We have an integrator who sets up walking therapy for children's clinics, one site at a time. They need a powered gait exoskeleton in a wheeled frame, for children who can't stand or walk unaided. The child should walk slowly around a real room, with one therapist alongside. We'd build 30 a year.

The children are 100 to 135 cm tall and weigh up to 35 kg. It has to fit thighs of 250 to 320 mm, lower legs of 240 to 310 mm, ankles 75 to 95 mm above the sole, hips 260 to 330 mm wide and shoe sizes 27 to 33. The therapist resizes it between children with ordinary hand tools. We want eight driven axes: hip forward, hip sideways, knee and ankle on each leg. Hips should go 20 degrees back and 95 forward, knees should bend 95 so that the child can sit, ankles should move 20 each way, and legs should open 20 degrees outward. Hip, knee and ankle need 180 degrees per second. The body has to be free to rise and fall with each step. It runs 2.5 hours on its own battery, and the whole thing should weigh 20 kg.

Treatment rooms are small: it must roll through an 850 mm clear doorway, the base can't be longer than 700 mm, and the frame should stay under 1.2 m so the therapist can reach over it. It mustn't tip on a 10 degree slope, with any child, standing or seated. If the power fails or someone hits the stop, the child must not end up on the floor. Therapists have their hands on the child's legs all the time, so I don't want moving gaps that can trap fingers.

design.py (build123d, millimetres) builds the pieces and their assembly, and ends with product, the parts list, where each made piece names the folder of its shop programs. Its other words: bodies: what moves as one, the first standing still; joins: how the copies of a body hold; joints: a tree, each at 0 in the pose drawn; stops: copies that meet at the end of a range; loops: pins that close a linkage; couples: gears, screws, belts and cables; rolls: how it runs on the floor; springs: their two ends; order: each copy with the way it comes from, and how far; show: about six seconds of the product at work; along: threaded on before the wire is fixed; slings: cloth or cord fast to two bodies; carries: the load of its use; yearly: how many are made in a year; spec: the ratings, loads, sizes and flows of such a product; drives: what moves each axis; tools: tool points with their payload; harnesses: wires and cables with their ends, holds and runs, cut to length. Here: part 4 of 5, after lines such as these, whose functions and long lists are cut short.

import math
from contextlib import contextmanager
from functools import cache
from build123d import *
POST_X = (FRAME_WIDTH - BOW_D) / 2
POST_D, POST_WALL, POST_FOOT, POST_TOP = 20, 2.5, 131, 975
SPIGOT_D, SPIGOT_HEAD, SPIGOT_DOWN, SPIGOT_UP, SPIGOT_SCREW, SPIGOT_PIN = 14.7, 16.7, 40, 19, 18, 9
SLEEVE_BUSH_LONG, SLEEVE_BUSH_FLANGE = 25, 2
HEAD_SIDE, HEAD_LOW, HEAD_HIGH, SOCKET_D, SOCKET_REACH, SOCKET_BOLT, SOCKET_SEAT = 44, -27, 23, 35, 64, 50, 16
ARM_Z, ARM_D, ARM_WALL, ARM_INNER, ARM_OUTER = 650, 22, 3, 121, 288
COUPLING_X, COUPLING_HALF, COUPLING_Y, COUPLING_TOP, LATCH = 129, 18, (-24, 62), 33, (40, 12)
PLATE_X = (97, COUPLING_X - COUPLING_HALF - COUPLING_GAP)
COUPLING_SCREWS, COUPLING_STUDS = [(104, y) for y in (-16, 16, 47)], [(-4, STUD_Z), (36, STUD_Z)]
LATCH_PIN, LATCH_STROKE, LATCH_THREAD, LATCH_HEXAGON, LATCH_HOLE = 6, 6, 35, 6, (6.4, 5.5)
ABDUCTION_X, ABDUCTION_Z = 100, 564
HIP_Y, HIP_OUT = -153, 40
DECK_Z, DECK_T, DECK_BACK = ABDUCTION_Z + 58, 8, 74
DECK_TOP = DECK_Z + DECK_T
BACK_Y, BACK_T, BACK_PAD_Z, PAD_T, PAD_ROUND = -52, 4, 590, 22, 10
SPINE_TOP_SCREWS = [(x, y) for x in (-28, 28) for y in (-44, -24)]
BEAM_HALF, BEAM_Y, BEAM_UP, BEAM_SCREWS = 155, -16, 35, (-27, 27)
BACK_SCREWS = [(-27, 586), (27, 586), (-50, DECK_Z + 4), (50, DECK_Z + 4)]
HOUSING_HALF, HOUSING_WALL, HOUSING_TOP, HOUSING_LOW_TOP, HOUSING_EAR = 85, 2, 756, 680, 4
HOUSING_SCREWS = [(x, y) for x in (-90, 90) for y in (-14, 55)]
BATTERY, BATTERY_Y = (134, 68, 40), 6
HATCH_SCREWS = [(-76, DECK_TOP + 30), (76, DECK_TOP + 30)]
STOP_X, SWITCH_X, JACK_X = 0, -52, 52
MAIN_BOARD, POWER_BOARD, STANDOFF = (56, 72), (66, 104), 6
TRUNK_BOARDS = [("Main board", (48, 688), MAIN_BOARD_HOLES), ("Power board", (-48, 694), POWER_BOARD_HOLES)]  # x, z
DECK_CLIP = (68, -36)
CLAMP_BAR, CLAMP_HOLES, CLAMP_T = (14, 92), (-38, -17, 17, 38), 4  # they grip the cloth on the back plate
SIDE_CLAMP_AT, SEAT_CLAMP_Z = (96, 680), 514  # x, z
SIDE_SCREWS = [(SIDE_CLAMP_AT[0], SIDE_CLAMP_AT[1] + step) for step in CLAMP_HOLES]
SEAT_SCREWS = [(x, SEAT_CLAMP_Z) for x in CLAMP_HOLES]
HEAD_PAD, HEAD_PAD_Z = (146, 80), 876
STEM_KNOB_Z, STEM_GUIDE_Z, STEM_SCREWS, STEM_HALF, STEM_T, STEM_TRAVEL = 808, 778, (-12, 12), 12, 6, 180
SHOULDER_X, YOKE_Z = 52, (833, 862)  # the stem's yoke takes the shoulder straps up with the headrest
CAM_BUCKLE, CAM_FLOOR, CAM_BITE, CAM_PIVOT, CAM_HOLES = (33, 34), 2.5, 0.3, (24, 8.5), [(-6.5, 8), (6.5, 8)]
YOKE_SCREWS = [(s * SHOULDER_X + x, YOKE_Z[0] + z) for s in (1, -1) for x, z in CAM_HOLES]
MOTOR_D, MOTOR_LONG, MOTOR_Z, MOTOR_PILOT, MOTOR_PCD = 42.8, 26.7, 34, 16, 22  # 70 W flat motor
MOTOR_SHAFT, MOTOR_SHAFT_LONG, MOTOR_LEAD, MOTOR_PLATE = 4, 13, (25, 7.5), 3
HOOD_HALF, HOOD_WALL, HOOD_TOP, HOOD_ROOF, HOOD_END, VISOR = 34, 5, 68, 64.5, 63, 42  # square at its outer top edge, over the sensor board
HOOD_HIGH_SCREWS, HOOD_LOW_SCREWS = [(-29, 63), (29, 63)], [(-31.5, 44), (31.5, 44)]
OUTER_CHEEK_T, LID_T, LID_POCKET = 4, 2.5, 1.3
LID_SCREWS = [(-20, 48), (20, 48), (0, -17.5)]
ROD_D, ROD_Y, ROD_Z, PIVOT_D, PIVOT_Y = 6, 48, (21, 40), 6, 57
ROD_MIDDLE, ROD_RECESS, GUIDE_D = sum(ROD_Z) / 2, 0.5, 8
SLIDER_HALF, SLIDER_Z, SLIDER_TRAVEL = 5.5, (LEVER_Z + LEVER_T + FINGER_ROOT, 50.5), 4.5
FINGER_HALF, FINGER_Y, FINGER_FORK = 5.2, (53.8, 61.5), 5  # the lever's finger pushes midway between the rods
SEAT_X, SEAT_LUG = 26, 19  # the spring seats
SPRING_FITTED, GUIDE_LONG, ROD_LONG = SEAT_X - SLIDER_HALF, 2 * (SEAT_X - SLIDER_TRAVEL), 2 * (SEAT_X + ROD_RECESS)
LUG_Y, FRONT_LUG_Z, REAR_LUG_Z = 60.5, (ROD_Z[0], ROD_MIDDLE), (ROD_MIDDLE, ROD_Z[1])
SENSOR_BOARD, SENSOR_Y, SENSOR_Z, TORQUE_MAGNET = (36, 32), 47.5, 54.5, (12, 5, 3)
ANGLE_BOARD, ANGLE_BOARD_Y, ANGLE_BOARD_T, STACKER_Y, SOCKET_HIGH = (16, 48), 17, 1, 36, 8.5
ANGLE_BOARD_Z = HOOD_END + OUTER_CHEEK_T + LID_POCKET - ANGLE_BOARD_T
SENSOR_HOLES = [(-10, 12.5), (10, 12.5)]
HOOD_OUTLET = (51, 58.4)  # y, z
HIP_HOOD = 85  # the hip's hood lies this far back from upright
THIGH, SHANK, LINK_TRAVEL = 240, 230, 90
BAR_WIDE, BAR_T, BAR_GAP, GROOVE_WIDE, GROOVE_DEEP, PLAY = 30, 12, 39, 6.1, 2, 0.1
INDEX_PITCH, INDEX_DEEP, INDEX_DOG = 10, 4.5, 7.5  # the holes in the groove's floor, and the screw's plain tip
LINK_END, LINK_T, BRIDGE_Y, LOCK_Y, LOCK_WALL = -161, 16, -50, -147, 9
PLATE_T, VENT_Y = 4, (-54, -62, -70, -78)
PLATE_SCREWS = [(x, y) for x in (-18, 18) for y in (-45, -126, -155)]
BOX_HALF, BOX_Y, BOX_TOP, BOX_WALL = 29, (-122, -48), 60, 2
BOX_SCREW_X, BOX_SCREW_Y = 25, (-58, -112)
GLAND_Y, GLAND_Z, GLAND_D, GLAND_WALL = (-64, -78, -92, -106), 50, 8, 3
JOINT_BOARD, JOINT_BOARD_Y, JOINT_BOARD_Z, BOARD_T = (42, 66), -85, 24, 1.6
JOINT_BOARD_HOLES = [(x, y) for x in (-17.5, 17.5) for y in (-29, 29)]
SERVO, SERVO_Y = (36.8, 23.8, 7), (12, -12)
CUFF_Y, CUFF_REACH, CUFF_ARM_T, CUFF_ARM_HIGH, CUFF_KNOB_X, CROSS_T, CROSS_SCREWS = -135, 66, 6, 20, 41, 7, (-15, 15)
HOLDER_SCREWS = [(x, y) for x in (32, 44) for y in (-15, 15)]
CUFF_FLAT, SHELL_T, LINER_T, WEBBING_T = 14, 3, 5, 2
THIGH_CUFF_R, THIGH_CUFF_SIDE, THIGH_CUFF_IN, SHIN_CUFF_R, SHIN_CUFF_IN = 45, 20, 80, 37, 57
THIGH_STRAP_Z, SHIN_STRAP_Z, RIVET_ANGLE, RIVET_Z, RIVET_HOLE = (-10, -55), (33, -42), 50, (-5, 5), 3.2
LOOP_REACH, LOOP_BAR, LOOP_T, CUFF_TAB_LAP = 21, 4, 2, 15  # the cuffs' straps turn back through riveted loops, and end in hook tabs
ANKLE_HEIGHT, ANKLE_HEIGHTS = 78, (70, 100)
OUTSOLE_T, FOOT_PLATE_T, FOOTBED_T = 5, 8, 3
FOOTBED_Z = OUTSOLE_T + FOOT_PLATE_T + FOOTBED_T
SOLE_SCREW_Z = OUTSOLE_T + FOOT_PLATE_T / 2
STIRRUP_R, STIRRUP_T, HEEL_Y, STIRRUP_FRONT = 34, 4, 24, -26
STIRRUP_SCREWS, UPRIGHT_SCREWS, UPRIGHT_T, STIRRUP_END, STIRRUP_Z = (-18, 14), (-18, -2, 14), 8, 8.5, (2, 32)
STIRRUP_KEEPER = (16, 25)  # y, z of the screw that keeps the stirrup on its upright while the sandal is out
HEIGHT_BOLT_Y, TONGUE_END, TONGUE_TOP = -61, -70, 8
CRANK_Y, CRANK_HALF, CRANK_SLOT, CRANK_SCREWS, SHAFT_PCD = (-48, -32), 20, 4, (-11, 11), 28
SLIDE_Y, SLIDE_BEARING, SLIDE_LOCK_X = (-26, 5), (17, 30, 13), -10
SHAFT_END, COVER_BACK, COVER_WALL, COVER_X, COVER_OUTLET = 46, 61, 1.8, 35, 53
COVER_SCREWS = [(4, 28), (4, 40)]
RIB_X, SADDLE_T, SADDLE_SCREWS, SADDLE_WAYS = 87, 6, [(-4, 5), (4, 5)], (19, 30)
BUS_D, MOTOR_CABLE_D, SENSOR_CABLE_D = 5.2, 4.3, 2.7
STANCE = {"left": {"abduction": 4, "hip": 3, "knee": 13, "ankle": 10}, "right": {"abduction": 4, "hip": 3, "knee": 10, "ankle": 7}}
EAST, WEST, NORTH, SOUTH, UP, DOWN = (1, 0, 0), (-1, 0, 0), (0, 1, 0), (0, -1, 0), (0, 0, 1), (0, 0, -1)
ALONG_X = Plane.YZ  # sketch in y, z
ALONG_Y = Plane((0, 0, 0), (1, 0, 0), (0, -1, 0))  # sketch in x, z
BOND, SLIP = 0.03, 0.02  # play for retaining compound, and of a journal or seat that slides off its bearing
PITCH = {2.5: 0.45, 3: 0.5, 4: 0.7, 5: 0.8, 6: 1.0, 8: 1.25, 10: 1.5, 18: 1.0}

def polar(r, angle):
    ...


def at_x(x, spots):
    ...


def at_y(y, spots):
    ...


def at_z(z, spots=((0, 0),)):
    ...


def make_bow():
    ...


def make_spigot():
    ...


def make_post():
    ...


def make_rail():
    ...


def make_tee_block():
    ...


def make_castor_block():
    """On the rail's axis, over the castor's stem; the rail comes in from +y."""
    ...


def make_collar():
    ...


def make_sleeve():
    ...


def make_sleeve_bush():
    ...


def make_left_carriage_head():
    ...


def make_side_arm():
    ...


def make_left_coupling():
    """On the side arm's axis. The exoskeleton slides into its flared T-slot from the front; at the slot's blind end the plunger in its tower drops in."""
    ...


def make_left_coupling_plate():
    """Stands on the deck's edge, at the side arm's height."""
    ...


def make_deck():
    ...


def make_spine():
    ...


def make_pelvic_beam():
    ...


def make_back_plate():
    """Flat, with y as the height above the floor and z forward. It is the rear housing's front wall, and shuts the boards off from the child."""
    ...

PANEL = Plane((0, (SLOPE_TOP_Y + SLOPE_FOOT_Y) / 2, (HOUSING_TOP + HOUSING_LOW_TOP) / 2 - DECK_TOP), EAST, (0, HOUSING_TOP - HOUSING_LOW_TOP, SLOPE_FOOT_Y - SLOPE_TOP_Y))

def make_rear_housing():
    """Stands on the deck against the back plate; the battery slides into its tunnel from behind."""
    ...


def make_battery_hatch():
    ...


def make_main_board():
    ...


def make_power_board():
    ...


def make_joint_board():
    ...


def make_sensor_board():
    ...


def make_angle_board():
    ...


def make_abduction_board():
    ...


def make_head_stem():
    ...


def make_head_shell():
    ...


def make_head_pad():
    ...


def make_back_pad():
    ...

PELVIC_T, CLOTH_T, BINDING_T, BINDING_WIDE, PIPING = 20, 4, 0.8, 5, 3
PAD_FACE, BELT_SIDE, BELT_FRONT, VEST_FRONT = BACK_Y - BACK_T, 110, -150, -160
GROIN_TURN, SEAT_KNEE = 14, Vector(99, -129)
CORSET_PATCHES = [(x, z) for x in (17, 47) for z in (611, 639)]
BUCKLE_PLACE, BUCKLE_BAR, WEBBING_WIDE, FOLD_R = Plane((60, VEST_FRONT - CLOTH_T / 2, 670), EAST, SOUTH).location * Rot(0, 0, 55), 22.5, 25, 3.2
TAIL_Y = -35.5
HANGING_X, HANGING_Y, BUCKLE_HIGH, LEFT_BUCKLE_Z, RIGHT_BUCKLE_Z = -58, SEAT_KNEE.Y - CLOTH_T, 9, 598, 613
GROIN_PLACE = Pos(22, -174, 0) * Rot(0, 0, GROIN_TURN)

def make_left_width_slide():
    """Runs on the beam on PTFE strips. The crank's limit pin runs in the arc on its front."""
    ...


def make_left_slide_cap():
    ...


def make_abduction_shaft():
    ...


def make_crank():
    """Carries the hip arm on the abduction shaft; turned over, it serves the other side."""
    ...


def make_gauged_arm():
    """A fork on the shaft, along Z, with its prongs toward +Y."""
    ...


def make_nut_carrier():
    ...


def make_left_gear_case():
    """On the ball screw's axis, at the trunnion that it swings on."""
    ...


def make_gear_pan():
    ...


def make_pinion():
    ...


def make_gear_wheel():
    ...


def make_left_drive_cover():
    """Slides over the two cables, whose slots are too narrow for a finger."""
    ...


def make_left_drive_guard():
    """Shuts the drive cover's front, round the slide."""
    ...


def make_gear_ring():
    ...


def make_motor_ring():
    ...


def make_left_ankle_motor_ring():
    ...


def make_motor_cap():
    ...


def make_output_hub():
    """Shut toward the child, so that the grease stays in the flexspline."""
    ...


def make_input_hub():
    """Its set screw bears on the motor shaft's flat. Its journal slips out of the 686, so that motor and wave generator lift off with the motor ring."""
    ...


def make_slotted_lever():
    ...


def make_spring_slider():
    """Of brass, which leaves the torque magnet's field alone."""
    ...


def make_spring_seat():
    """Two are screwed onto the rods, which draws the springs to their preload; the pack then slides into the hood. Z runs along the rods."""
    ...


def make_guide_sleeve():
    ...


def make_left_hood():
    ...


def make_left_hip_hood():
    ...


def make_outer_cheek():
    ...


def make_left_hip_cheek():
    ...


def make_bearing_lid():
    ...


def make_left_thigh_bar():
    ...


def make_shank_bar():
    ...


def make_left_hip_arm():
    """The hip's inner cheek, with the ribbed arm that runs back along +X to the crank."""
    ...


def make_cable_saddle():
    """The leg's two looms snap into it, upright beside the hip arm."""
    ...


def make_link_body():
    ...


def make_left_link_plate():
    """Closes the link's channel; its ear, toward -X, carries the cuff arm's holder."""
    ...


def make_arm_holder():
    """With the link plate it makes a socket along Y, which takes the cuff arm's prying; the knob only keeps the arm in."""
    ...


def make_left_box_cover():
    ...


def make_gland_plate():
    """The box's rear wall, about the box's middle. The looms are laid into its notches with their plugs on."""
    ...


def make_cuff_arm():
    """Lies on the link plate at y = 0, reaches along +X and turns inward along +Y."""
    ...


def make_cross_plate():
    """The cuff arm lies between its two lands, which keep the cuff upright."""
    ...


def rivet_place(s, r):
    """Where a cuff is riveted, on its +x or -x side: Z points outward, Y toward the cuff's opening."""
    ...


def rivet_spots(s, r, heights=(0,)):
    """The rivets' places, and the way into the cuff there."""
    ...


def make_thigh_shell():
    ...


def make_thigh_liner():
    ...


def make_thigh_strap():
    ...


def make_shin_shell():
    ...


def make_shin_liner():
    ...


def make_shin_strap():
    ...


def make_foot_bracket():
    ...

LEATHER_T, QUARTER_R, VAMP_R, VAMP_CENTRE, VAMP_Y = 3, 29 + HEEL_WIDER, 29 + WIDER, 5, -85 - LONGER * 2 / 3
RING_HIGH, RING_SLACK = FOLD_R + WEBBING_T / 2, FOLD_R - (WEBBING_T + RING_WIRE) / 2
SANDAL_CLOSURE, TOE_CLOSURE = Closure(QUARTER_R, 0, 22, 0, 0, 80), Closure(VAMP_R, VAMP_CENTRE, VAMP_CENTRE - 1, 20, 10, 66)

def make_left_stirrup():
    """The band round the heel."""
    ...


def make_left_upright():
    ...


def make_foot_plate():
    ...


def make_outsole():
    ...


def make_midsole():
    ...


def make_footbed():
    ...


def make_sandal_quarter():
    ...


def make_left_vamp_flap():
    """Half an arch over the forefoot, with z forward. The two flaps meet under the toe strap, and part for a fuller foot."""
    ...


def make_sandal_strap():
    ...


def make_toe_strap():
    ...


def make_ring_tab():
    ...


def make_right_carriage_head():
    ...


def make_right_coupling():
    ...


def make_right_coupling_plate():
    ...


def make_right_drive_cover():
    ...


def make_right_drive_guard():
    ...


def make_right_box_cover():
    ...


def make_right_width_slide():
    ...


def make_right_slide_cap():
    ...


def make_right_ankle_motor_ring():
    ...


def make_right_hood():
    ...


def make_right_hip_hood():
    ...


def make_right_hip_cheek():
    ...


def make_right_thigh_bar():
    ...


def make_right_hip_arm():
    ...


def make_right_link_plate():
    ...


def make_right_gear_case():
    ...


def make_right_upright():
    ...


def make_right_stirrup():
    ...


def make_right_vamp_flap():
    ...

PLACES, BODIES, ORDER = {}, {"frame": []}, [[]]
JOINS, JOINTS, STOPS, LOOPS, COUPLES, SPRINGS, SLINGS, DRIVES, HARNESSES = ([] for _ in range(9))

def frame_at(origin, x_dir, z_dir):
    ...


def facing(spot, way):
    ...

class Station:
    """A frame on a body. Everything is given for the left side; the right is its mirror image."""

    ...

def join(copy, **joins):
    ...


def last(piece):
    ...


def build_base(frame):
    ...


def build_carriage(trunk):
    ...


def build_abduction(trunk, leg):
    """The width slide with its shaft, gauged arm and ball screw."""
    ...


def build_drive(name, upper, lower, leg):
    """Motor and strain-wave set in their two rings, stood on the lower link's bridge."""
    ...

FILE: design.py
def build_hood(name, cheek, unit):
    """The inner cheek, and the hood with the springs that the lever works against."""
    upper, lever, slider = unit["upper"], unit["lever"], unit["upper"].on(f"{name} slider")
    bush = upper.put("Pivot bush", source=DOWN, travel=30)
    unit["bar"] = upper.put(cheek, Rot(0, 0, HIP_HOOD * (name == "hip")), DOWN, 30, press=bush)
    with upper.group(f"{name} hood", UP):
        carrier = upper.put("Left hip hood" if name == "hip" else "Left hood")
        with upper.group(f"{name} spring pack", DOWN):
            block = slider.put("Spring slider")
            slider.put("Dowel 6x20", Pos(0, PIVOT_Y, ROD_MIDDLE - FINGER_FORK / 2 + 0.3), UP, press=block)
            sleeves = slider.step([slider.place("Guide sleeve", facing((-GUIDE_LONG / 2, ROD_Y, z), EAST)) for z in ROD_Z], EAST)
            join(block, press=sleeves)
            slider.put("Torque magnet", Pos(0, ROD_Y, SLIDER_Z[1] - TORQUE_MAGNET[2] / 2), UP, glue=block)  # its poles lie beyond the travel, so that the field rises up to the stops
            upper.step([upper.place("Guide rod", facing((-ROD_LONG / 2, ROD_Y, z), EAST)) for z in ROD_Z], EAST)
            seats = []
            for s in (-1, 1):
                ends = [((s * SLIDER_HALF, ROD_Y, z), (s * SEAT_X, ROD_Y, z)) for z in ROD_Z]
                springs = upper.step([upper.place("Die spring", facing(a, (s, 0, 0))) for a, _ in ends], (s, 0, 0))
                SPRINGS.extend({"copy": copy, "from": [upper.body, upper.point(b)], "to": [slider.body, upper.point(a)]} for copy, (a, b) in zip(springs, ends))
                seats.append(upper.put("Spring seat", frame_at((0, 0, ROD_MIDDLE), (0, 0, -s), (s, 0, 0)), (s, 0, 0)))
                upper.screws("Countersunk screw M3x16", [(s * (HOOD_HALF - HOOD_WALL - BOND), ROD_Y, z) for z in ROD_Z], (-s, 0, 0))
        upper.screws("Button screw M3x16", [(-HOOD_HALF, LUG_Y, z) for z in FRONT_LUG_Z], EAST)
        upper.screws("Button screw M3x16", [(HOOD_HALF, LUG_Y, z) for z in REAR_LUG_Z], WEST)
        unit["grommet"] = upper.put("Hood grommet", facing((HOOD_HALF, *HOOD_OUTLET), EAST), EAST, 20, snap=carrier)
        with upper.group(f"{name} sensor board", UP):
            unit["board"] = upper.put("Sensor board", Pos(0, SENSOR_Y, SENSOR_Z))
            upper.put("Stacking socket", Pos(0, STACKER_Y, SENSOR_Z + BOARD_T), UP, solder=unit["board"])
        upper.screws("Cap screw M2.5x5", [(x, SENSOR_Y + y, SENSOR_Z + BOARD_T) for x, y in SENSOR_HOLES], DOWN)
    upper.screws("Countersunk screw M3x16", at_z(0, HOOD_HIGH_SCREWS + HOOD_LOW_SCREWS), UP)
    give = round(math.degrees(math.atan(SLIDER_TRAVEL / PIVOT_Y)), 2)
    spring = upper.joint(f"{name} spring", "hinge", lever, UP, range=[-give, give])
    upper.joint(f"{name} slider", "slide", slider, EAST, (0, ROD_Y, ROD_Z[0]), range=[-SLIDER_TRAVEL, SLIDER_TRAVEL])
    STOPS.extend({"joint": spring, "at": end, "between": [sleeves[0], stop]} for end, stop in zip((give, -give), seats))
    LOOPS.append({"between": [lever.body, slider.body], "type": "slot", "at": upper.point((0, PIVOT_Y, ROD_MIDDLE)), "axis": upper.way(UP), "along": upper.way(NORTH)})

def close_hood(name, unit):
    upper = unit["upper"]
    inner, _ = unit["lower"].bearing("Bearing 6704", upper, Pos(0, 0, HOOD_END), UP)
    join(inner, press=unit["cap"])
    upper.put("Left hip cheek" if name == "hip" else "Outer cheek", Pos(0, 0, HOOD_END), UP, 30)
    upper.screws("Countersunk screw M3x10", at_z(HOOD_END + OUTER_CHEEK_T, HOOD_HIGH_SCREWS + HOOD_LOW_SCREWS), DOWN)
    with upper.group(f"{name} lid", UP, 30):
        lid = upper.put("Bearing lid", Pos(0, 0, HOOD_END + OUTER_CHEEK_T))
        with upper.group(f"{name} angle board", DOWN):
            board = upper.put("Angle board", Pos(0, ANGLE_BOARD_Y, ANGLE_BOARD_Z), glue=lid)
            upper.put("Stacking header", Pos(0, STACKER_Y, ANGLE_BOARD_Z), DOWN, solder=board)
    upper.screws("Countersunk screw M3x6", at_z(HOOD_END + OUTER_CHEEK_T + LID_T, LID_SCREWS), DOWN)


def build_link(name, link, below):
    """Closes a link round the bar of the unit below, and fits its board."""
    s = 1 if name == "thigh" else -1
    with link.group(f"{name} plate", DOWN, 20):
        link.put("Right link plate" if name == "thigh" else "Left link plate", Pos(0, 0, -PLATE_T - PLAY / 2))
        link.put("Arm holder", frame_at((0, CUFF_Y, -PLATE_T - PLAY / 2), (0, s, 0), DOWN), DOWN)
        link.screws("Countersunk screw M4x12", [(s * x, CUFF_Y + y, -PLAY / 2) for x, y in HOLDER_SCREWS], DOWN)
    link.screws("Countersunk screw M3x10", at_z(-PLATE_T - PLAY / 2, PLATE_SCREWS), UP)
    index = link.on(f"{name} index", Pos(0, LOCK_Y, BAR_T - GROOVE_DEEP - INDEX_DEEP))
    lock, undone = index.place("Index screw"), 360 * (INDEX_DEEP + 0.5) / PITCH[8]
    release = link.joint(f"{name} index", "screw", index, UP, (0, LOCK_Y, BAR_T), pitch=PITCH[8], range=[0, undone + 360 * (GROOVE_DEEP + LOCK_WALL + 1) / PITCH[8]], comes_out=True)
    link.setting(f"{name} length", below["upper"], SOUTH, (0, LINK_TRAVEL), [lock, lock], below["bar"], {release: undone})
    pads = link.step([link.place("Thermal pad", Pos(0, JOINT_BOARD_Y + y, LINK_T)) for y in SERVO_Y], UP)
    join(last("Link body"), glue=pads)
    with link.group(f"{name} board", UP):
        board = link.put("Joint board", Pos(0, JOINT_BOARD_Y, JOINT_BOARD_Z))
        for y in SERVO_Y:
            link.put("Servo module", Pos(0, JOINT_BOARD_Y + y, JOINT_BOARD_Z), DOWN, solder=board)
    link.screws("Cap screw M2.5x6", [(x, JOINT_BOARD_Y + y, JOINT_BOARD_Z + BOARD_T) for x, y in JOINT_BOARD_HOLES], DOWN)
    wall = link.put("Gland plate", Pos(0, JOINT_BOARD_Y, 0), EAST)
    link.screws("Tapping screw", [(BOX_SCREW_X, y, -PLATE_T - PLAY / 2) for y in BOX_SCREW_Y], UP)
    kinds = ("Sensor", "Bus", "Bus", "Motor") if name == "thigh" else ("Sensor", "Motor", "Motor", "Sensor")
    grommets = link.step([link.place(f"{kind} grommet", facing((BOX_HALF, y, GLAND_Z), EAST)) for kind, y in zip(kinds, GLAND_Y)], EAST, 20)
    join(wall, snap=grommets)
    return {"link": link, "board": board, "grommets": grommets, "lock": lock}


def build_closure(name, kind, closure, arch, outer, inner):
    with arch.group(f"{name} strap", NORTH, 140):
        strap = arch.put(f"{kind} strap", sew=outer)
        ring = arch.step([arch.place("Strap ring", closure.ring * Pos(0, RING_HIGH))], along=strap)[0]
        join(*arch.step([arch.place("Ring tab", closure.ring)], along=ring), sew=inner)
        for tape in ("loop", "hook"):
            arch.put(f"{kind} {tape} tape", source=UP, sew=strap)


def build_sandal(bracket):
    """The sandal is made on its foot plate, and slides with it into the stirrup from the front."""
    foot = bracket.on("sandal", frame_at((0, -ANKLE_HEIGHT - FOOTBED_Z, -1 - STIRRUP_R - UPRIGHT_T), UP, NORTH))
    with foot.group("stirrup", WEST):
        upright = foot.put("Left upright")
        foot.put("Left stirrup", source=NORTH, travel=120)
        foot.screws("Button screw M4x8", at_x(STIRRUP_R + UPRIGHT_T, [STIRRUP_KEEPER]), WEST)
    bolt = bracket.put("Coach bolt", frame_at((0, HEIGHT_BOLT_Y, -1 - UPRIGHT_T), EAST, DOWN), DOWN, 30)
    bracket.put("Lock nut M6", Pos(0, HEIGHT_BOLT_Y, TONGUE_TOP), UP)
    bracket.setting("ankle height", foot, SOUTH, [high - ANKLE_HEIGHT for high in ANKLE_HEIGHTS], [bolt, bolt], upright)
    with foot.group("sandal", SOUTH, 220):
        plate = foot.put("Foot plate", Pos(0, 0, SOLE_SCREW_Z))
        outsole = foot.put("Outsole", Pos(0, 0, OUTSOLE_T / 2), DOWN, glue=plate)
        midsole = foot.put("Midsole", Pos(0, 0, SOLE_SCREW_Z), SOUTH, 140, glue=outsole)
        with foot.group("sandal upper", UP):
            bed = foot.put("Footbed", Pos(0, 0, FOOTBED_Z - FOOTBED_T / 2), glue=[plate, midsole])
            quarter = foot.put("Sandal quarter", Pos(0, 0, FOOTBED_Z), UP, sew=bed)
            vamp = foot.on(at=Pos(0, VAMP_Y, FOOTBED_Z + VAMP_CENTRE) * Rot(90, 0, 0))
            build_closure("toe", "Toe", TOE_CLOSURE, vamp, *[vamp.put(f"{hand} vamp flap", source=NORTH, travel=120, sew=bed) for hand in ("Left", "Right")])
            for name, at in (("ankle", Pos(0, -21, 91) * Rot(180, 0, 0)), ("instep", Pos(0, -42, 52) * Rot(138, 0, 0))):
                build_closure(name, "Sandal", SANDAL_CLOSURE, foot.on(at=at), quarter, quarter)
    foot.screws("Button screw M5x16", [(STIRRUP_R + UPRIGHT_T, y, SOLE_SCREW_Z) for y in UPRIGHT_SCREWS], WEST)
    for piece, y in zip(("Thumb screw", "Button screw M5x12"), STIRRUP_SCREWS):
        foot.screws(piece, [(-STIRRUP_R - STIRRUP_T, y, SOLE_SCREW_Z)], EAST)


def build_cuff(name, link):
    """The thigh's cuff is held from behind, the shin's from the front. Their loop-faced straps open at the hook tabs."""
    r, inward, s = (THIGH_CUFF_R, THIGH_CUFF_IN, 1) if name == "thigh" else (SHIN_CUFF_R, SHIN_CUFF_IN, -1)
    face = CUFF_REACH - CUFF_ARM_T - CROSS_T
    cuff = link.on(at=frame_at((s * (face - r), CUFF_Y, -inward), (0, 0, -s), NORTH))
    link.put("Cuff arm", frame_at((0, CUFF_Y, -PLATE_T - PLAY / 2), (s, 0, 0), (0, s, 0)), (s, 0, 0))
    link.screws("Arm knob", [(s * CUFF_KNOB_X, CUFF_Y, -PLAY / 2)], DOWN)
    with link.group(f"{name} cuff", (-s, 0, 0), 160):
        shell = cuff.put(f"{name.title()} shell")
        cuff.put("Cross plate", frame_at((0, -r, 0), EAST, SOUTH), SOUTH)
        cuff.screws("Button screw M4x10", [(0, SHELL_T - r, z) for z in CROSS_SCREWS], SOUTH)
        heights, loop_r = (THIGH_STRAP_Z, r) if name == "thigh" else (SHIN_STRAP_Z, r + WEBBING_T)
        for z, source in zip(heights, (UP, DOWN)):
            with cuff.group(f"{name} strap {heights.index(z) + 1}", source, 120):
                strap = cuff.put(f"{name.title()} strap", Pos(0, 0, z))
                cuff.step([cuff.place(f"{name.title()} strap loop", Pos(0, 0, z) * rivet_place(-1, loop_r).location)], along=strap)
                cuff.put(f"{name.title()} hook tab", Pos(0, 0, z), source, sew=strap)
            for side in (1, -1) if name == "thigh" else (-1,):
                join(shell, stake=cuff.screws(f"{name.title()} rivet", *rivet_spots(side, loop_r + LOOP_T, [z])))
        cuff.put(f"{name.title()} liner", source=UP, travel=150, sew=shell)
    link.screws("Cuff knob", [(s * CUFF_REACH, CUFF_Y, -inward)], (-s, 0, 0))


def build_leg(leg):
    crank = leg["crank"] = leg.pop("hip")
    stance = STANCE[crank.side]
    hip = leg["arm"] = crank.on(at=frame_at((HIP_OUT, HIP_Y, 0), NORTH, EAST))
    thigh = hip.on("thigh", Rot(0, 0, -stance["hip"]))
    knee = thigh.on("thigh bar", Pos(0, -THIGH, 0))
    shank = knee.on("shank", Rot(0, 0, stance["knee"]))
    ankle = shank.on("shank bar", Pos(0, -SHANK, 0))
    foot = ankle.on("foot", Rot(0, 0, -stance["ankle"]))
    with crank.group("leg", SOUTH, 200):
        foot.put("Foot bracket")
        build_drive("ankle", ankle, foot, leg)
        build_hood("ankle", "Shank bar", leg["ankle"])
        build_sandal(foot)
        for name, link, joint, upper, cheek, below in (("shank", shank, "knee", knee, "Left thigh bar", "ankle"), ("thigh", thigh, "hip", hip.on(at=Rot(0, 0, -HIP_HOOD)), "Left hip arm", "knee")):
            with link.group(name, NORTH, 160):
                link.put("Link body")
                build_drive(joint, upper, link, leg)
                build_hood(joint, cheek, leg[joint])
            leg[name] = build_link(name, link, leg[below])
        leg["saddle"] = hip.put("Cable saddle", Pos(RIB_X, -CRANK_HALF, 0), SOUTH, 30)
        hip.screws("Cap screw M3x12", [(RIB_X + x, -CRANK_HALF - SADDLE_T, z) for x, z in SADDLE_SCREWS], NORTH)
    crank.screws("Cap screw M6x16", [(HIP_OUT + BAR_T / 2, CRANK_Y[1] - 6, z) for z in CRANK_SCREWS], SOUTH)


def close_leg(leg):
    for name in ("hip", "knee", "ankle"):
        close_hood(name, leg[name])
    for name, cuff in (("thigh", "thigh"), ("shank", "shin")):
        link = leg[name]["link"]
        link.put("Left box cover", source=UP, travel=70)
        link.screws("Tapping screw", [(-BOX_SCREW_X, y, -PLATE_T - PLAY / 2) for y in BOX_SCREW_Y], UP)
        build_cuff(cuff, link)
        link.step([leg[name]["lock"]], UP)
    cover = leg["slide"].put("Left drive cover", source=NORTH)
    leg["slide"].step([leg["abduction"]["grommet"]], EAST, 20)
    join(leg["abduction"]["grommet"], snap=cover)
    leg["slide"].screws("Cap screw M3x8", at_y(SLIDE_Y[1] + 3, COVER_SCREWS), SOUTH)
    leg["slide"].step([leg["lock"]], NORTH)


FRAMES, TRUNKS = ([Station(side, body) for side in STANCE] for body in ("frame", "trunk"))
TRUNK, LEGS = TRUNKS[0], [{}, {}]
BACK = TRUNK.on(at=frame_at((0, BACK_Y, 0), EAST, SOUTH))
CONTROLS = TRUNK.on(at=Pos(0, 0, DECK_TOP) * PANEL.location)


def clamp_cloth(trunk, middle, across, screws):
    trunk.put("Clamp bar", frame_at(*at_y(BACK_Y + CLOTH_T, [middle]), across, NORTH), NORTH, 20)
    trunk.screws(f"Button screw M4x{CLAMP_T + CLOTH_T + BACK_T}", at_y(BACK_Y + CLOTH_T + CLAMP_T, screws), SOUTH)


def pad_trunk():
    """The pads, and the cloth that is clamped to the back plate."""
    BACK.put("Back pad", Pos(0, BACK_PAD_Z, BACK_T), UP, 200, glue="Back plate-1")
    TRUNK.put("Pelvic pad", source=SOUTH, travel=200, glue="Back plate-1")
    TRUNK.put("Seat strap", source=DOWN, travel=100)
    clamp_cloth(TRUNK, (0, SEAT_CLAMP_Z), UP, SEAT_SCREWS)
    with TRUNK.group("corset", UP, 350):
        half = TRUNK.put("Left corset half")
        TRUNK.put("Left corset piping", source=DOWN, sew=half)
        join(half, sew=TRUNK.step([TRUNK.place("Hook patch", frame_at(spot, EAST, NORTH)) for spot in at_y(BELT_FRONT + CLOTH_T / 2, CORSET_PATCHES)], NORTH, 20))
    with TRUNKS[1].group("corset", UP, 350):
        half = TRUNK.put("Right corset half")
        TRUNK.put("Right corset piping", source=DOWN, sew=half)
        TRUNK.put("Corset flap", source=UP, travel=100, sew=half)
    for trunk in TRUNKS:
        wing = trunk.put("Left wing", source=UP, travel=200)
        trunk.put("Wing stay", frame_at((BELT_SIDE + CLOTH_T / 2, -84, 684), DOWN, EAST) * Rot(0, 0, 12), EAST, sew=wing)
        trunk.put("Left wing binding", source=EAST, sew=wing)
        clamp_cloth(trunk, SIDE_CLAMP_AT, WEST, SIDE_SCREWS)


def build_trunk():
    TRUNK.put("Deck", Pos(0, 0, DECK_Z))
    TRUNK.put("Spine", Pos(0, 0, DECK_Z), DOWN)
    TRUNK.screws("Countersunk screw M5x20", at_z(DECK_TOP, SPINE_TOP_SCREWS), DOWN)
    BACK.put("Back plate", source=UP)
    BACK.screws("Countersunk screw M4x12", at_z(BACK_T, BACK_SCREWS), DOWN)
    pad_trunk()
    for trunk in TRUNKS:
        trunk.put("Left coupling plate", Pos(0, 0, ARM_Z), UP)
        trunk.screws("Countersunk screw M6x20", at_z(DECK_Z, COUPLING_SCREWS), UP)
        trunk.screws("Coupling stud", [(PLATE_X[1], y, ARM_Z + z) for y, z in COUPLING_STUDS], WEST)
    TRUNK.put("Pelvic beam", frame_at((0, BEAM_Y, ABDUCTION_Z + BEAM_UP), EAST, NORTH), DOWN)
    TRUNK.screws("Cap screw M6x25", [(x, BEAM_Y + BAR_T, ABDUCTION_Z + BEAM_UP) for x in BEAM_SCREWS], SOUTH)
    for trunk in TRUNKS:
        trunk.put("Cable clip", Pos(*DECK_CLIP, DECK_TOP), UP)
        trunk.screws("Cap screw M3x8", [(DECK_CLIP[0], DECK_CLIP[1] + 10, DECK_TOP + 2)], DOWN)
    for piece, (x, z), holes in TRUNK_BOARDS:
        mount = TRUNK.on(at=frame_at((x, BACK_Y, z), WEST, NORTH))
        mount.screws("Standoff", at_z(0, holes), DOWN)
        mount.put(piece, Pos(0, 0, STANDOFF), UP, 150)
        mount.screws("Cap screw M3x6", at_z(STANDOFF + BOARD_T, holes), DOWN)


def close_trunk():
    with TRUNK.group("rear housing", UP, 220):
        housing = TRUNK.put("Rear housing", Pos(0, 0, DECK_TOP))
        join(housing, press=TRUNK.screws("Insert", at_y(DECK_BACK, HATCH_SCREWS), SOUTH))  # knurled, and melted in
        CONTROLS.put("Stop button", Pos(STOP_X, 0, 0), UP)
        CONTROLS.put("Stop button nut", Pos(STOP_X, 0, -HOUSING_WALL - 4), DOWN, 24)
        CONTROLS.put("Rocker switch", Pos(SWITCH_X, 0, 0), UP, snap=housing)
        CONTROLS.put("Charging socket", Pos(JACK_X, 0, 0), UP)
        CONTROLS.put("Socket nut", Pos(JACK_X, 0, -HOUSING_WALL - 4), DOWN, 14)
    TRUNK.screws("Cap screw M3x10", at_z(DECK_TOP + HOUSING_EAR, HOUSING_SCREWS), DOWN)
    TRUNK.put("Battery", Pos(0, BATTERY_Y, DECK_TOP), NORTH)
    TRUNK.put("Battery hatch", frame_at((0, DECK_BACK, DECK_TOP), WEST, NORTH), NORTH)
    TRUNK.screws("Small knob", at_y(DECK_BACK + 2, HATCH_SCREWS), SOUTH)


def build_buckle(name, buckle, anchor, webbing_piece, at, strap):
    """The socket's tab is sewn to its anchor; the strap's webbing is drawn through the tongue to length."""
    with buckle.group(name, UP):
        socket, tongue = buckle.step([buckle.place("Buckle socket"), buckle.place("Buckle tongue")])
        join(*buckle.step([buckle.place("Buckle tab", ALONG_X.location)], along=socket), sew=[socket, anchor])
        join(*buckle.step([buckle.place(webbing_piece, at * Rot(0, 0, 180) * ALONG_X.location)], along=tongue), sew=strap)


def build_groin_straps():
    """They carry the child. Each is sewn to the seat strap behind, and buckled to the corset in front."""
    def strap(hand, at, source):
        with TRUNK.group(f"{hand.lower()} groin strap", source):
            copy = TRUNK.put(f"{hand} groin strap", at, sew="Seat strap-1")
            TRUNK.put(f"{hand} groin binding", at, source, sew=copy)
        return copy

    right = TRUNK.on(at=frame_at((HANGING_X, BELT_FRONT - CLOTH_T / 2, RIGHT_BUCKLE_Z), EAST, SOUTH))
    build_buckle("hanging groin buckle", right, "Right corset half-1", "Groin webbing", Pos(0, 0, BUCKLE_HIGH) * Rot(0, 180, 0), "Right groin strap-1")
    strap("Right", Pos(HANGING_X, 0, 0) * ALONG_X.location, EAST)
    tab = TRUNK.put("Strap tab", source=SOUTH, sew="Left corset half-1")
    left = TRUNK.on(at=GROIN_PLACE * frame_at((-CLOTH_T / 2, 0, LEFT_BUCKLE_Z), SOUTH, WEST))
    build_buckle("groin buckle", left, tab, "Groin webbing", Location(), strap("Left", GROIN_PLACE * ALONG_Y.location, (*polar(1, 270 + GROIN_TURN), 0)))


def dress_trunk():
    head = Station("left", "headrest", BACK.frame)
    with head.group("headrest", NORTH, 260):
        stem = head.put("Head stem", Pos(0, 0, -STEM_T))
        shell = head.put("Head shell", Pos(0, HEAD_PAD_Z, 0), UP)
        head.screws("Countersunk screw M4x10", [(0, HEAD_PAD_Z + y, BACK_T) for y in STEM_SCREWS], DOWN)
        head.put("Head pad", Pos(0, HEAD_PAD_Z, BACK_T), UP, glue=shell)
        cams = [head.step([head.place(f"Cam buckle {part}", frame_at((s * SHOULDER_X, YOKE_Z[0], -STEM_T), WEST, DOWN)) for part in ("base", "lever")], DOWN, 30) for s in (1, -1)]
        head.screws("Countersunk screw M4x8", at_z(-STEM_T - CAM_FLOOR, YOKE_SCREWS), UP)
    knobs = BACK.screws("Small knob", [(0, z, -STEM_T) for z in (STEM_KNOB_Z, STEM_GUIDE_Z)], UP)
    JOINTS.append({"name": "headrest", "type": "slide", "on": "trunk", "moves": head.body, "at": BACK.point((0, STEM_KNOB_Z, 0)), "axis": list(UP), "range": [0, STEM_TRAVEL], "holds_by": [knobs[0], stem]})
    STOPS.extend({"joint": "headrest", "at": end, "between": [knob, stem]} for end, knob in zip((0, STEM_TRAVEL), knobs))
    belt, halves = ("Left corset half-1", "Right corset half-1"), []
    for trunk, corset, (base, lever) in zip(TRUNKS, belt, cams):
        halves.append(trunk.put("Left vest half", ALONG_X.location, SOUTH, 200))
        trunk.put("Left vest binding", ALONG_X.location, SOUTH, sew=halves[-1])
        build_buckle("buckle", trunk.on(at=BUCKLE_PLACE), halves[-1], "Pull strap", Location(), trunk.put("Left side strap", source=SOUTH, travel=200, sew=corset))
        yoke = Station(trunk.side, head.body)
        strap = yoke.step([yoke.place("Shoulder strap", Pos(SHOULDER_X, 0, 0) * ALONG_X.location)], along=base)[0]
        join(strap, sew=halves[-1], clamp=lever)
        SLINGS.append([strap, yoke.body, trunk.body])
        yoke.put("Strap tail", Pos(0, TAIL_Y, 0) * ALONG_Y.location, EAST, sew=strap)
    TRUNK.put("Zip", ALONG_X.location, SOUTH, sew=halves)


def build_robot():
    posts = [build_base(frame) for frame in FRAMES]
    for trunk in TRUNKS:
        build_carriage(trunk)
    with TRUNK.group("bow", UP):
        bow = FRAMES[0].put("Bow", Pos(0, 0, POST_TOP))
        spigots = [frame.put("Spigot", Pos(POST_X, 0, POST_TOP), DOWN, glue=bow) for frame in FRAMES]
    heads = [frame.screws("Button screw M4x16", [(POST_X, POST_D / 2, POST_TOP - SPIGOT_SCREW)], SOUTH)[0] for frame in FRAMES]
    for frame, post, spigot in zip(FRAMES, posts, spigots):
        frame.put("Dowel 6x20", facing((POST_X - POST_D / 2, 0, POST_TOP - SPIGOT_PIN), EAST), EAST, press=[post, spigot])  # reamed together; it keeps the rail from swinging
    with TRUNK.group("exoskeleton", SOUTH, 500):
        build_trunk()
        for trunk, leg in zip(TRUNKS, LEGS):
            build_abduction(trunk, leg)
            build_leg(leg)
        wire_robot(last("Cap screw M6x16"))
        for leg in LEGS:
            close_leg(leg)
        close_trunk()
    for trunk in TRUNKS:
        latch = trunk.on(at=facing((COUPLING_X + COUPLING_HALF, LATCH[0], ARM_Z + LATCH[1]), EAST))
        latch.step([latch.place("Latch body"), latch.place("Latch pin")], UP, 60)
    build_groin_straps()
    dress_trunk()
    lift = POST_TOP - SPIGOT_SCREW - 3.7 - ARM_Z - HEAD_HIGH - SLEEVE_BUSH_FLANGE  # up to the heads of the bow's screws
    JOINTS.insert(0, {"name": "lift", "type": "slide", "on": "frame", "moves": "trunk", "at": [POST_X, 0, ARM_Z], "axis": list(UP), "range": [0, lift], "holds_by": "load"})  # the legs raise it, and it sinks onto the collars, which are set to the child
    STOPS.extend([{"joint": "lift", "at": 0, "between": ["Sleeve bush-1", "Collar-1"]}, {"joint": "lift", "at": lift, "between": ["Sleeve bush-2", heads[0]]}])


# ---------------------------------------------------------------- wiring but for its loops
# BAT    25.2 V, 29.4 V when full, 25.6 A with all motors at their rating, behind the pack's 30 A fuse. A 2 A charger feeds it through a fuse and a diode.
# VM     25.2 V through a 16 A relay a leg, which closes once a precharge, switched by ENABLE and behind a PTC fuse, has raised the rails.
#        Each joint board has a feed of its own, 6.4 A behind a 7.5 A blade fuse.
# +5V    1.7 A at most, from the power board's 2 A converter: main board, joint boards, the servo modules' logic and the motors' encoders.
# +3V3   from each board's regulator: controllers, angle and torque sensors, and strain gauges.
# Stop   One contact breaks the relays' coils, the other ENABLE. The main board then drops RUN until it is reset, and sees that both legs go dead.
# Bus    Power board to thigh board to shank board, where the CAN pair's terminator is switched in. Each screen is joined to its cable's GND core.
# The thigh board drives the hip and abduction motors, and reads the hip's sensor board and the abduction board with its gauge.
# The shank board drives the knee and ankle motors, and reads their sensor boards. Each angle board plugs into its sensor board.

BUS_NETS = ["VM", "+5V", "ENABLE", "VM_NEXT", "GND", "CANH", "CANL", "GND"]
ONWARD_NETS = ["VM_NEXT", "+5V", "ENABLE", None, "GND", "CANH", "CANL"]
CONTROL_NETS = ["RUN", "RELEASED", "SENSE_LEFT", "SENSE_RIGHT", "GND", "CANH", "CANL", "+5V"]
STOP_NETS = ["ON", "COIL", "RUN", "ENABLE"]
STACKER_NETS = ["+3V3", "GND", "CLOCK", "ANGLE"]
POWER = {"board": "Power board-1"}
MOTOR_AMPS = 3.2
SHANK_WIRES = {1: ("AWG18 red", 2 * MOTOR_AMPS), 2: ("AWG26 orange", 0.3), 3: ("AWG26 white", 0.01), 5: ("AWG18 black", 2 * MOTOR_AMPS + 0.3)}
THIGH_WIRES = {**SHANK_WIRES, 2: ("AWG26 orange", 0.6), 4: SHANK_WIRES[1], 8: SHANK_WIRES[5]}
CONTROL_WIRES = {5: ("AWG26 black", 0.5), 8: ("AWG26 orange", 0.5), **{pin: (f"AWG26 {colour}", 0.01) for pin, colour in enumerate(("white", "blue", "brown", "grey"), 1)}}
PHASE_WIRES = {pin: (f"AWG22 {colour}", MOTOR_AMPS) for pin, colour in enumerate(("red", "black", "white"), 6)}
GAUGE_WIRES = {pin: (f"AWG30 {colour}", 0.03) for pin, colour in enumerate(("red", "black", "white"), 1)}
CAN_PAIR = ("2x0.14 twisted pair robot cable, PTFE", 2.2, {6: "yellow", 7: "green"})
ENCODER_CABLE = ("5x0.14 screened robot cable, PTFE", 3, dict(enumerate(("red", "yellow", "brown", "grey", "black"), 1)))
SENSOR_CABLE = ("5x0.08 screened robot cable, PTFE", SENSOR_CABLE_D, dict(enumerate(("red", "black", "white", "yellow", "green"), 1)))


def leg_nets(side):
    return [{"VM": f"THIGH_{side.upper()}", "VM_NEXT": f"SHANK_{side.upper()}"}.get(net, net) for net in BUS_NETS]


def motor_nets(channel):
    return ["+5V", f"A{channel}", f"B{channel}", f"I{channel}", "GND", f"U{channel}", f"V{channel}", f"W{channel}"]


def sensor_nets(channel):
    return ["+3V3", "GND", f"TORQUE{channel}", "CLOCK", f"ANGLE{channel}"]


def between(nets, far_nets):
    return [net if net == far else f"{net}>{far}" for net, far in zip(nets, far_nets)]


def wires(nets, sizes, start="a", end="b"):
    return [[nets[pin - 1], f"{start}.{pin}", f"{end}.{pin}", f"{size} PTFE", amps] for pin, (size, amps) in sizes.items()]


def cable(nets, sort, start="a", end="b"):
    kind, d, colours = sort
    return {"kind": kind, "d": d, "from": start, "to": end, "cores": [[nets[pin - 1], str(pin), str(pin), colour, 0.05] for pin, colour in colours.items()]}


def hold(copy, station, spot, along):
    return {"by": copy, "at": station.point(spot), "along": station.way(along)}


def gland(box, k):
    return hold(box["grommets"][k], box["link"], (BOX_HALF - GLAND_WALL / 2, GLAND_Y[k], GLAND_Z), EAST)


def plug(box, ref):
    return {"board": box["board"], "ref": ref, "keyed": "each lead reaches only its own socket"}


def bus_plug(box, ref):
    return {**plug(box, ref), "amps": 7}  # Micro-Fit with AWG18 contacts, four of them loaded


def motor_lead(motor):
    station, copy = motor
    return {"on": copy, "by": "lead", "at": station.point((0, -MOTOR_LEAD[0], MOTOR_LEAD[1])), "out": station.way(SOUTH), "pitch": 0.5}


def braided(*via):
    return {"via": list(via), "cover": "braid"}


def wire_leg(trunk, leg, harness):
    side, thigh, shank, arm = trunk.side, leg["thigh"], leg["shank"], leg["arm"]
    near, far = (1, 2) if side == "left" else (2, 1)
    upper, lower = thigh["link"].point, shank["link"].point
    saddle = [hold(leg["saddle"], arm, (RIB_X, -CRANK_HALF - SADDLE_T / 2, z), SOUTH) for z in SADDLE_WAYS]

    harness(f"{side} thigh bus", {"a": bus_plug(POWER, f"J{3 + near}"), "b": bus_plug(thigh, "J1")},
            {"clip": hold(f"Cable clip-{near}", trunk, (*DECK_CLIP, DECK_TOP + 6), EAST), "saddle": saddle[0], "gland": gland(thigh, 1)},
            [braided("a", {"left": 130, "right": 60}[side], "clip", 195, trunk.point((135, -62, 625)), "saddle", 255, arm.point((95, -110, 26)), "gland"), ["gland", 34, "b"]],
            wires(between(leg_nets(side), BUS_NETS), THIGH_WIRES), cable(BUS_NETS, CAN_PAIR))
    harness(f"{side} shank bus", {"a": bus_plug(thigh, "J2"), "b": bus_plug(shank, "J1")}, {"out": gland(thigh, 3), "in": gland(shank, 1)},
            [["a", {"left": 37, "right": 33}[side], "out"], braided("out", 280 + LINK_TRAVEL, upper((125, -210, 32)), "in"), ["in", {"left": 33, "right": 35}[side], "b"]],
            wires(between(ONWARD_NETS, BUS_NETS), SHANK_WIRES), cable(BUS_NETS, CAN_PAIR))
    for name, box in (("hip", thigh), ("knee", shank)):
        harness(f"{side} {name} motor", {"a": motor_lead(leg[name]["motor"]), "b": plug(box, f"J{2 + near}")}, {},
                [["a", 80, box["link"].point((0, BRIDGE_Y - 2, MOTOR_Z + MOTOR_LEAD[1])), box["link"].point((-13, -74, 51)), "b"]],
                wires(motor_nets(near), PHASE_WIRES), cable(motor_nets(near), ENCODER_CABLE), with_motor=True)
    harness(f"{side} ankle motor", {"a": motor_lead(leg["ankle"]["motor"]), "b": plug(shank, f"J{2 + far}")}, {"gland": gland(shank, 2)},
            [braided("a", 230 + LINK_TRAVEL, lower((110, -185, 0)), "gland"), ["gland", 27, "b"]],
            wires(motor_nets(far), PHASE_WIRES), cable(motor_nets(far), ENCODER_CABLE), with_motor=True)
    station, gauge = leg["gauge"]
    harness(f"{side} gauge", {"a": {"on": gauge, "by": "lead", "at": station.point((0, -6, 0.8)), "out": station.way((0, -1, 0.3))}, "b": plug(leg["abduction"], "J2")}, {},
            [["a", 29, "b"]], wires(sensor_nets(""), GAUGE_WIRES))
    harness(f"{side} abduction",
            {"a": motor_lead(leg["abduction_motor"]), "b": plug(thigh, f"J{2 + far}"), "sensors": plug(leg["abduction"], "J1"), "input": plug(thigh, "J6")},
            {"cover": hold(leg["abduction"]["grommet"], leg["slide"], (COVER_X - COVER_WALL / 2, COVER_OUTLET, 0), EAST), "saddle": saddle[1], "gland": gland(thigh, 2)},
            [braided("a", 200, arm.point((125, 15, 34)), "saddle", 262, arm.point((105, -110, 52)), "gland"), ["sensors", 10, "cover", 185, arm.point((135, 25, 44)), "saddle"],
             ["gland", 27, "b"], ["gland", 46, "input"]],
            wires(motor_nets(far), PHASE_WIRES), cable(motor_nets(far), ENCODER_CABLE), cable(between(sensor_nets(""), sensor_nets(2)), SENSOR_CABLE, "sensors", "input"))
    for name, box, channel, k, long, loop in (("hip", thigh, 1, 0, 195, (80, -95, 58)), ("knee", shank, 1, 0, 185, (85, 5, 60)), ("ankle", shank, 2, 3, 125 + LINK_TRAVEL, (105, -140, 25))):
        unit = leg[name]
        harness(f"{side} {name} sensors", {"a": plug(unit, f"J{near}"), "b": plug(box, f"J{4 + channel}")},
                {"hood": hold(unit["grommet"], unit["upper"], (HOOD_HALF - HOOD_WALL / 2, *HOOD_OUTLET), EAST), "gland": gland(box, k)},
                [["a", 21, "hood", long, box["link"].point(loop), "gland", 39, "b"]], [], cable(between(sensor_nets(""), sensor_nets(channel)), SENSOR_CABLE))


def wire_robot(after):
    def harness(name, ends, holds, runs, singles, *cables, with_motor=False):
        """A flexion motor's lead is laid into its slot with the motor, and plugged in with the rest."""
        if with_motor:
            for spot in (ends["b"], *holds.values()):
                spot["after"] = after
        HARNESSES.append({"name": name, "after": ends["a"]["on"] if with_motor else after, "ends": ends, "holds": holds, "runs": runs, "wires": singles, "cables": list(cables)})

    def terminals(copy, x, depth, pitch):
        return {"on": copy, "by": "solder", "at": CONTROLS.point((x, 0, -depth)), "out": CONTROLS.way(SOUTH), "row": list(EAST), "pitch": pitch}

    socket = {"on": "Battery-1", "by": "XT60", "at": [0, BATTERY_Y, DECK_TOP + 30], "out": list(SOUTH), "row": list(EAST)}
    harness("battery", {"a": socket, "b": plug(POWER, "J1")}, {}, [["a", 175, [35, -12, 680], [0, -8, 712], "b"]],
            [["GND", "a.1", "b.1", "AWG12 black silicone", 26], ["BAT", "a.2", "b.2", "AWG12 red silicone", 26]])
    harness("main board", {"a": plug(POWER, "J6"), "b": {"board": "Main board-1", "ref": "J1"}}, {}, [["a", 130, "b"]], wires(CONTROL_NETS, CONTROL_WIRES), cable(CONTROL_NETS, CAN_PAIR))
    harness("main switch", {"a": plug(POWER, "J2"), "b": terminals("Rocker switch-1", SWITCH_X, 17, 7)}, {}, [["a", 110, "b"]],
            [["TO_SWITCH", "a.1", "b.1", "AWG24 red silicone", 0.5], ["ON", "a.2", "b.2", "AWG24 orange silicone", 0.5]])
    harness("stop button", {"a": plug(POWER, "J3"), "b": terminals("Stop button-1", STOP_X, 24, 5)}, {}, [["a", 120, "b"]],
            [[net, f"a.{pin}", f"b.{pin}", f"AWG24 {colour} silicone", 0.05] for pin, (net, colour) in enumerate(zip(STOP_NETS, ("orange", "yellow", "white", "blue")), 1)])
    harness("charging socket", {"a": plug(POWER, "J7"), "b": terminals("Charging socket-1", JACK_X, 13, 4)}, {}, [["a", 150, "b"]],
            [["CHARGER", "a.1", "b.1", "AWG22 red silicone", 2], ["GND", "a.3", "b.2", "AWG22 black silicone", 2]])
    for trunk, leg in zip(TRUNKS, LEGS):
        wire_leg(trunk, leg, harness)


# ---------------------------------------------------------------- pieces and product

AL_7075, AL_6061, HARD_STEEL = "aluminium 7075-T6", "aluminium 6061-T6", "bearing steel 100Cr6"
RED, BLACK, BRIGHT = "#e2361f anodised aluminium", "#14161b anodised aluminium", "aluminium"
RED_PLASTIC, BLACK_PLASTIC, DARK_CLOTH, BEIGE = "#e8452a plastic", "black plastic", "#141a26 fabric", "#dcc6ab leather"
CHILD_WEIGHT = 343  # newtons: 35 kg in the harness
MOTOR = "flat brushless motor 42.8 mm, 24 V 70 W, 128 mNm, with encoder and a flat on its shaft"
REDUCER = "strain wave reducer set, size 20 short, 160:1"
BALL_SCREW = "ball screw 10x3 with M18x1 nose nut"
CASTOR = "swivel castor 75 with brake, stem M10x15"
BUCKLE = "adjustable centre-release buckle 25, rated 900 N"
ADJUSTER = "screw-on cam buckle 25, rated 600 N"
PLUNGER = f"spring-loaded index plunger M10x{LATCH_THREAD}, hardened pin {LATCH_PIN}, stroke {LATCH_STROKE}, with pull knob"
STOP_BUTTON = "latching emergency stop button 22 mm, two normally closed contacts, 30 V 3 A"
BRIGHT_SCREWS = ("Button screw M3x16", "Button screw M4x10", "Button screw M5x12", "Button screw M5x16", "Button screw M6x30", "Cap screw M5x6")
SCREW_KINDS = {"Cap screw": "ISO4762", "Button screw": "ISO7380", "Countersunk screw": "ISO10642", "Set screw": "ISO4026"}


def made(material, finish, *names, **more):
    names = [*names, *(name.replace("Left ", "Right ") for name in names if name.startswith("Left "))]
    return {name: {"folder": name.lower().replace(" ", "_"), "material": material, "finish": finish, **more} for name in names}


def bought(name, finish, grams, **more):
    return {"bought": name, "finish": finish, "grams": grams, **more}


def thread(male, d, start, end):
    return {"male": male, "d": d, "pitch": PITCH[d], "from": list(start), "to": list(end)}


def stride(front, back, swing):
    poses = {front: (32, 58, 8, 7), back: (2, 4, 2, 3)} if swing else {front: (19, 4, -9, 4), back: (-11, 8, 14, 4)}
    angles = {f"{side} {name}": angle - STANCE[side][name] for side, pose in poses.items() for name, angle in zip(("hip", "knee", "ankle", "abduction"), pose)}
    return {**angles, "lift": 4}


build_robot()

if __name__ == "__main__":
    assembly = Compound(children=[
        *[at * make_rail() for at in PLACES["Rail"]],  # Rail
        *[at * make_tee_block() for at in PLACES["Tee block"]],  # Tee block
        *[at * make_castor_block() for at in PLACES["Castor block"]],  # Castor block
        *[at * make_post() for at in PLACES["Post"]],  # Post
        *[at * make_collar() for at in PLACES["Collar"]],  # Collar
        *[at * make_deck() for at in PLACES["Deck"]],  # Deck
        *[at * make_left_coupling() for at in PLACES["Left coupling"]],  # Left coupling
        *[at * make_right_coupling() for at in PLACES["Right coupling"]],  # Right coupling
        *[at * make_left_coupling_plate() for at in PLACES["Left coupling plate"]],  # Left coupling plate
        *[at * make_right_coupling_plate() for at in PLACES["Right coupling plate"]],  # Right coupling plate
        *[at * make_spine() for at in PLACES["Spine"]],  # Spine
        *[at * make_pelvic_beam() for at in PLACES["Pelvic beam"]],  # Pelvic beam
        *[at * make_back_plate() for at in PLACES["Back plate"]],  # Back plate
        *[at * make_main_board() for at in PLACES["Main board"]],  # Main board
        *[at * make_power_board() for at in PLACES["Power board"]],  # Power board
        *[at * make_left_width_slide() for at in PLACES["Left width slide"]],  # Left width slide
        *[at * make_left_slide_cap() for at in PLACES["Left slide cap"]],  # Left slide cap

        *[at * make_abduction_shaft() for at in PLACES["Abduction shaft"]],  # Abduction shaft
        *[at * make_left_gear_case() for at in PLACES["Left gear case"]],  # Left gear case
        *[at * make_nut_carrier() for at in PLACES["Nut carrier"]],  # Nut carrier
        *[at * make_pinion() for at in PLACES["Pinion"]],  # Pinion
        *[at * make_gear_wheel() for at in PLACES["Gear wheel"]],  # Gear wheel
        *[at * make_gear_pan() for at in PLACES["Gear pan"]],  # Gear pan
        *[at * make_gauged_arm() for at in PLACES["Gauged arm"]],  # Gauged arm
        *[at * make_crank() for at in PLACES["Crank"]],  # Crank
        *[at * make_foot_bracket() for at in PLACES["Foot bracket"]],  # Foot bracket
        *[at * make_gear_ring() for at in PLACES["Gear ring"]],  # Gear ring
        *[at * make_output_hub() for at in PLACES["Output hub"]],  # Output hub
        *[at * make_slotted_lever() for at in PLACES["Slotted lever"]],  # Slotted lever
        *[at * make_left_ankle_motor_ring() for at in PLACES["Left ankle motor ring"]],  # Left ankle motor ring
        *[at * make_input_hub() for at in PLACES["Input hub"]],  # Input hub
        *[at * make_motor_cap() for at in PLACES["Motor cap"]],  # Motor cap
        *[at * make_shank_bar() for at in PLACES["Shank bar"]],  # Shank bar
        *[at * make_left_hood() for at in PLACES["Left hood"]],  # Left hood
        *[at * make_spring_slider() for at in PLACES["Spring slider"]],  # Spring slider
        *[at * make_guide_sleeve() for at in PLACES["Guide sleeve"]],  # Guide sleeve
        *[at * make_spring_seat() for at in PLACES["Spring seat"]],  # Spring seat
        *[at * make_sensor_board() for at in PLACES["Sensor board"]],  # Sensor board
        *[at * make_angle_board() for at in PLACES["Angle board"]],  # Angle board
        *[at * make_abduction_board() for at in PLACES["Abduction board"]],  # Abduction board
        *[at * make_foot_plate() for at in PLACES["Foot plate"]],  # Foot plate
        *[at * make_left_stirrup() for at in PLACES["Left stirrup"]],  # Left stirrup
        *[at * make_left_upright() for at in PLACES["Left upright"]],  # Left upright
        *[at * make_outsole() for at in PLACES["Outsole"]],  # Outsole
        *[at * make_midsole() for at in PLACES["Midsole"]],  # Midsole
        *[at * make_footbed() for at in PLACES["Footbed"]],  # Footbed
        *[at * make_sandal_quarter() for at in PLACES["Sandal quarter"]],  # Sandal quarter
        *[at * make_left_vamp_flap() for at in PLACES["Left vamp flap"]],  # Left vamp flap
        *[at * make_right_vamp_flap() for at in PLACES["Right vamp flap"]],  # Right vamp flap
        *[at * make_ring_tab() for at in PLACES["Ring tab"]],  # Ring tab
        *[at * make_toe_strap() for at in PLACES["Toe strap"]],  # Toe strap
        *[at * make_sandal_strap() for at in PLACES["Sandal strap"]],  # Sandal strap
        *[at * make_link_body() for at in PLACES["Link body"]],  # Link body
        *[at * make_motor_ring() for at in PLACES["Motor ring"]],  # Motor ring
        *[at * make_left_thigh_bar() for at in PLACES["Left thigh bar"]],  # Left thigh bar
        *[at * make_left_link_plate() for at in PLACES["Left link plate"]],  # Left link plate
        *[at * make_joint_board() for at in PLACES["Joint board"]],  # Joint board
        *[at * make_gland_plate() for at in PLACES["Gland plate"]],  # Gland plate
        *[at * make_left_hip_arm() for at in PLACES["Left hip arm"]],  # Left hip arm
        *[at * make_left_hip_hood() for at in PLACES["Left hip hood"]],  # Left hip hood
        *[at * make_right_link_plate() for at in PLACES["Right link plate"]],  # Right link plate
        *[at * make_cable_saddle() for at in PLACES["Cable saddle"]],  # Cable saddle
        *[at * make_right_width_slide() for at in PLACES["Right width slide"]],  # Right width slide
        *[at * make_right_slide_cap() for at in PLACES["Right slide cap"]],  # Right slide cap
        *[at * make_right_gear_case() for at in PLACES["Right gear case"]],  # Right gear case
        *[at * make_right_ankle_motor_ring() for at in PLACES["Right ankle motor ring"]],  # Right ankle motor ring
        *[at * make_right_hood() for at in PLACES["Right hood"]],  # Right hood
        *[at * make_right_stirrup() for at in PLACES["Right stirrup"]],  # Right stirrup
        *[at * make_right_upright() for at in PLACES["Right upright"]],  # Right upright
        *[at * make_right_thigh_bar() for at in PLACES["Right thigh bar"]],  # Right thigh bar
        *[at * make_right_hip_arm() for at in PLACES["Right hip arm"]],  # Right hip arm
        *[at * make_right_hip_hood() for at in PLACES["Right hip hood"]],  # Right hip hood
        *[at * make_left_hip_cheek() for at in PLACES["Left hip cheek"]],  # Left hip cheek
        *[at * make_bearing_lid() for at in PLACES["Bearing lid"]],  # Bearing lid
        *[at * make_outer_cheek() for at in PLACES["Outer cheek"]],  # Outer cheek
        *[at * make_left_box_cover() for at in PLACES["Left box cover"]],  # Left box cover
        *[at * make_thigh_shell() for at in PLACES["Thigh shell"]],  # Thigh shell
        *[at * make_cross_plate() for at in PLACES["Cross plate"]],  # Cross plate
        *[at * make_thigh_liner() for at in PLACES["Thigh liner"]],  # Thigh liner
        *[at * make_thigh_strap() for at in PLACES["Thigh strap"]],  # Thigh strap
        *[at * make_cuff_arm() for at in PLACES["Cuff arm"]],  # Cuff arm
        *[at * make_arm_holder() for at in PLACES["Arm holder"]],  # Arm holder
        *[at * make_shin_shell() for at in PLACES["Shin shell"]],  # Shin shell
        *[at * make_shin_liner() for at in PLACES["Shin liner"]],  # Shin liner
        *[at * make_shin_strap() for at in PLACES["Shin strap"]],  # Shin strap
        *[at * make_left_drive_cover() for at in PLACES["Left drive cover"]],  # Left drive cover
        *[at * make_left_drive_guard() for at in PLACES["Left drive guard"]],  # Left drive guard
        *[at * make_right_hip_cheek() for at in PLACES["Right hip cheek"]],  # Right hip cheek
        *[at * make_right_box_cover() for at in PLACES["Right box cover"]],  # Right box cover
        *[at * make_right_drive_cover() for at in PLACES["Right drive cover"]],  # Right drive cover
        *[at * make_right_drive_guard() for at in PLACES["Right drive guard"]],  # Right drive guard
        *[at * make_rear_housing() for at in PLACES["Rear housing"]],  # Rear housing
        *[at * make_battery_hatch() for at in PLACES["Battery hatch"]],  # Battery hatch
        *[at * make_left_carriage_head() for at in PLACES["Left carriage head"]],  # Left carriage head
        *[at * make_sleeve() for at in PLACES["Sleeve"]],  # Sleeve
        *[at * make_sleeve_bush() for at in PLACES["Sleeve bush"]],  # Sleeve bush
        *[at * make_side_arm() for at in PLACES["Side arm"]],  # Side arm
        *[at * make_right_carriage_head() for at in PLACES["Right carriage head"]],  # Right carriage head
        *[at * make_bow() for at in PLACES["Bow"]],  # Bow
        *[at * make_spigot() for at in PLACES["Spigot"]],  # Spigot
        *[at * make_head_stem() for at in PLACES["Head stem"]],  # Head stem
        *[at * make_head_shell() for at in PLACES["Head shell"]],  # Head shell
        *[at * make_head_pad() for at in PLACES["Head pad"]],  # Head pad
        *[at * make_back_pad() for at in PLACES["Back pad"]],  # Back pad
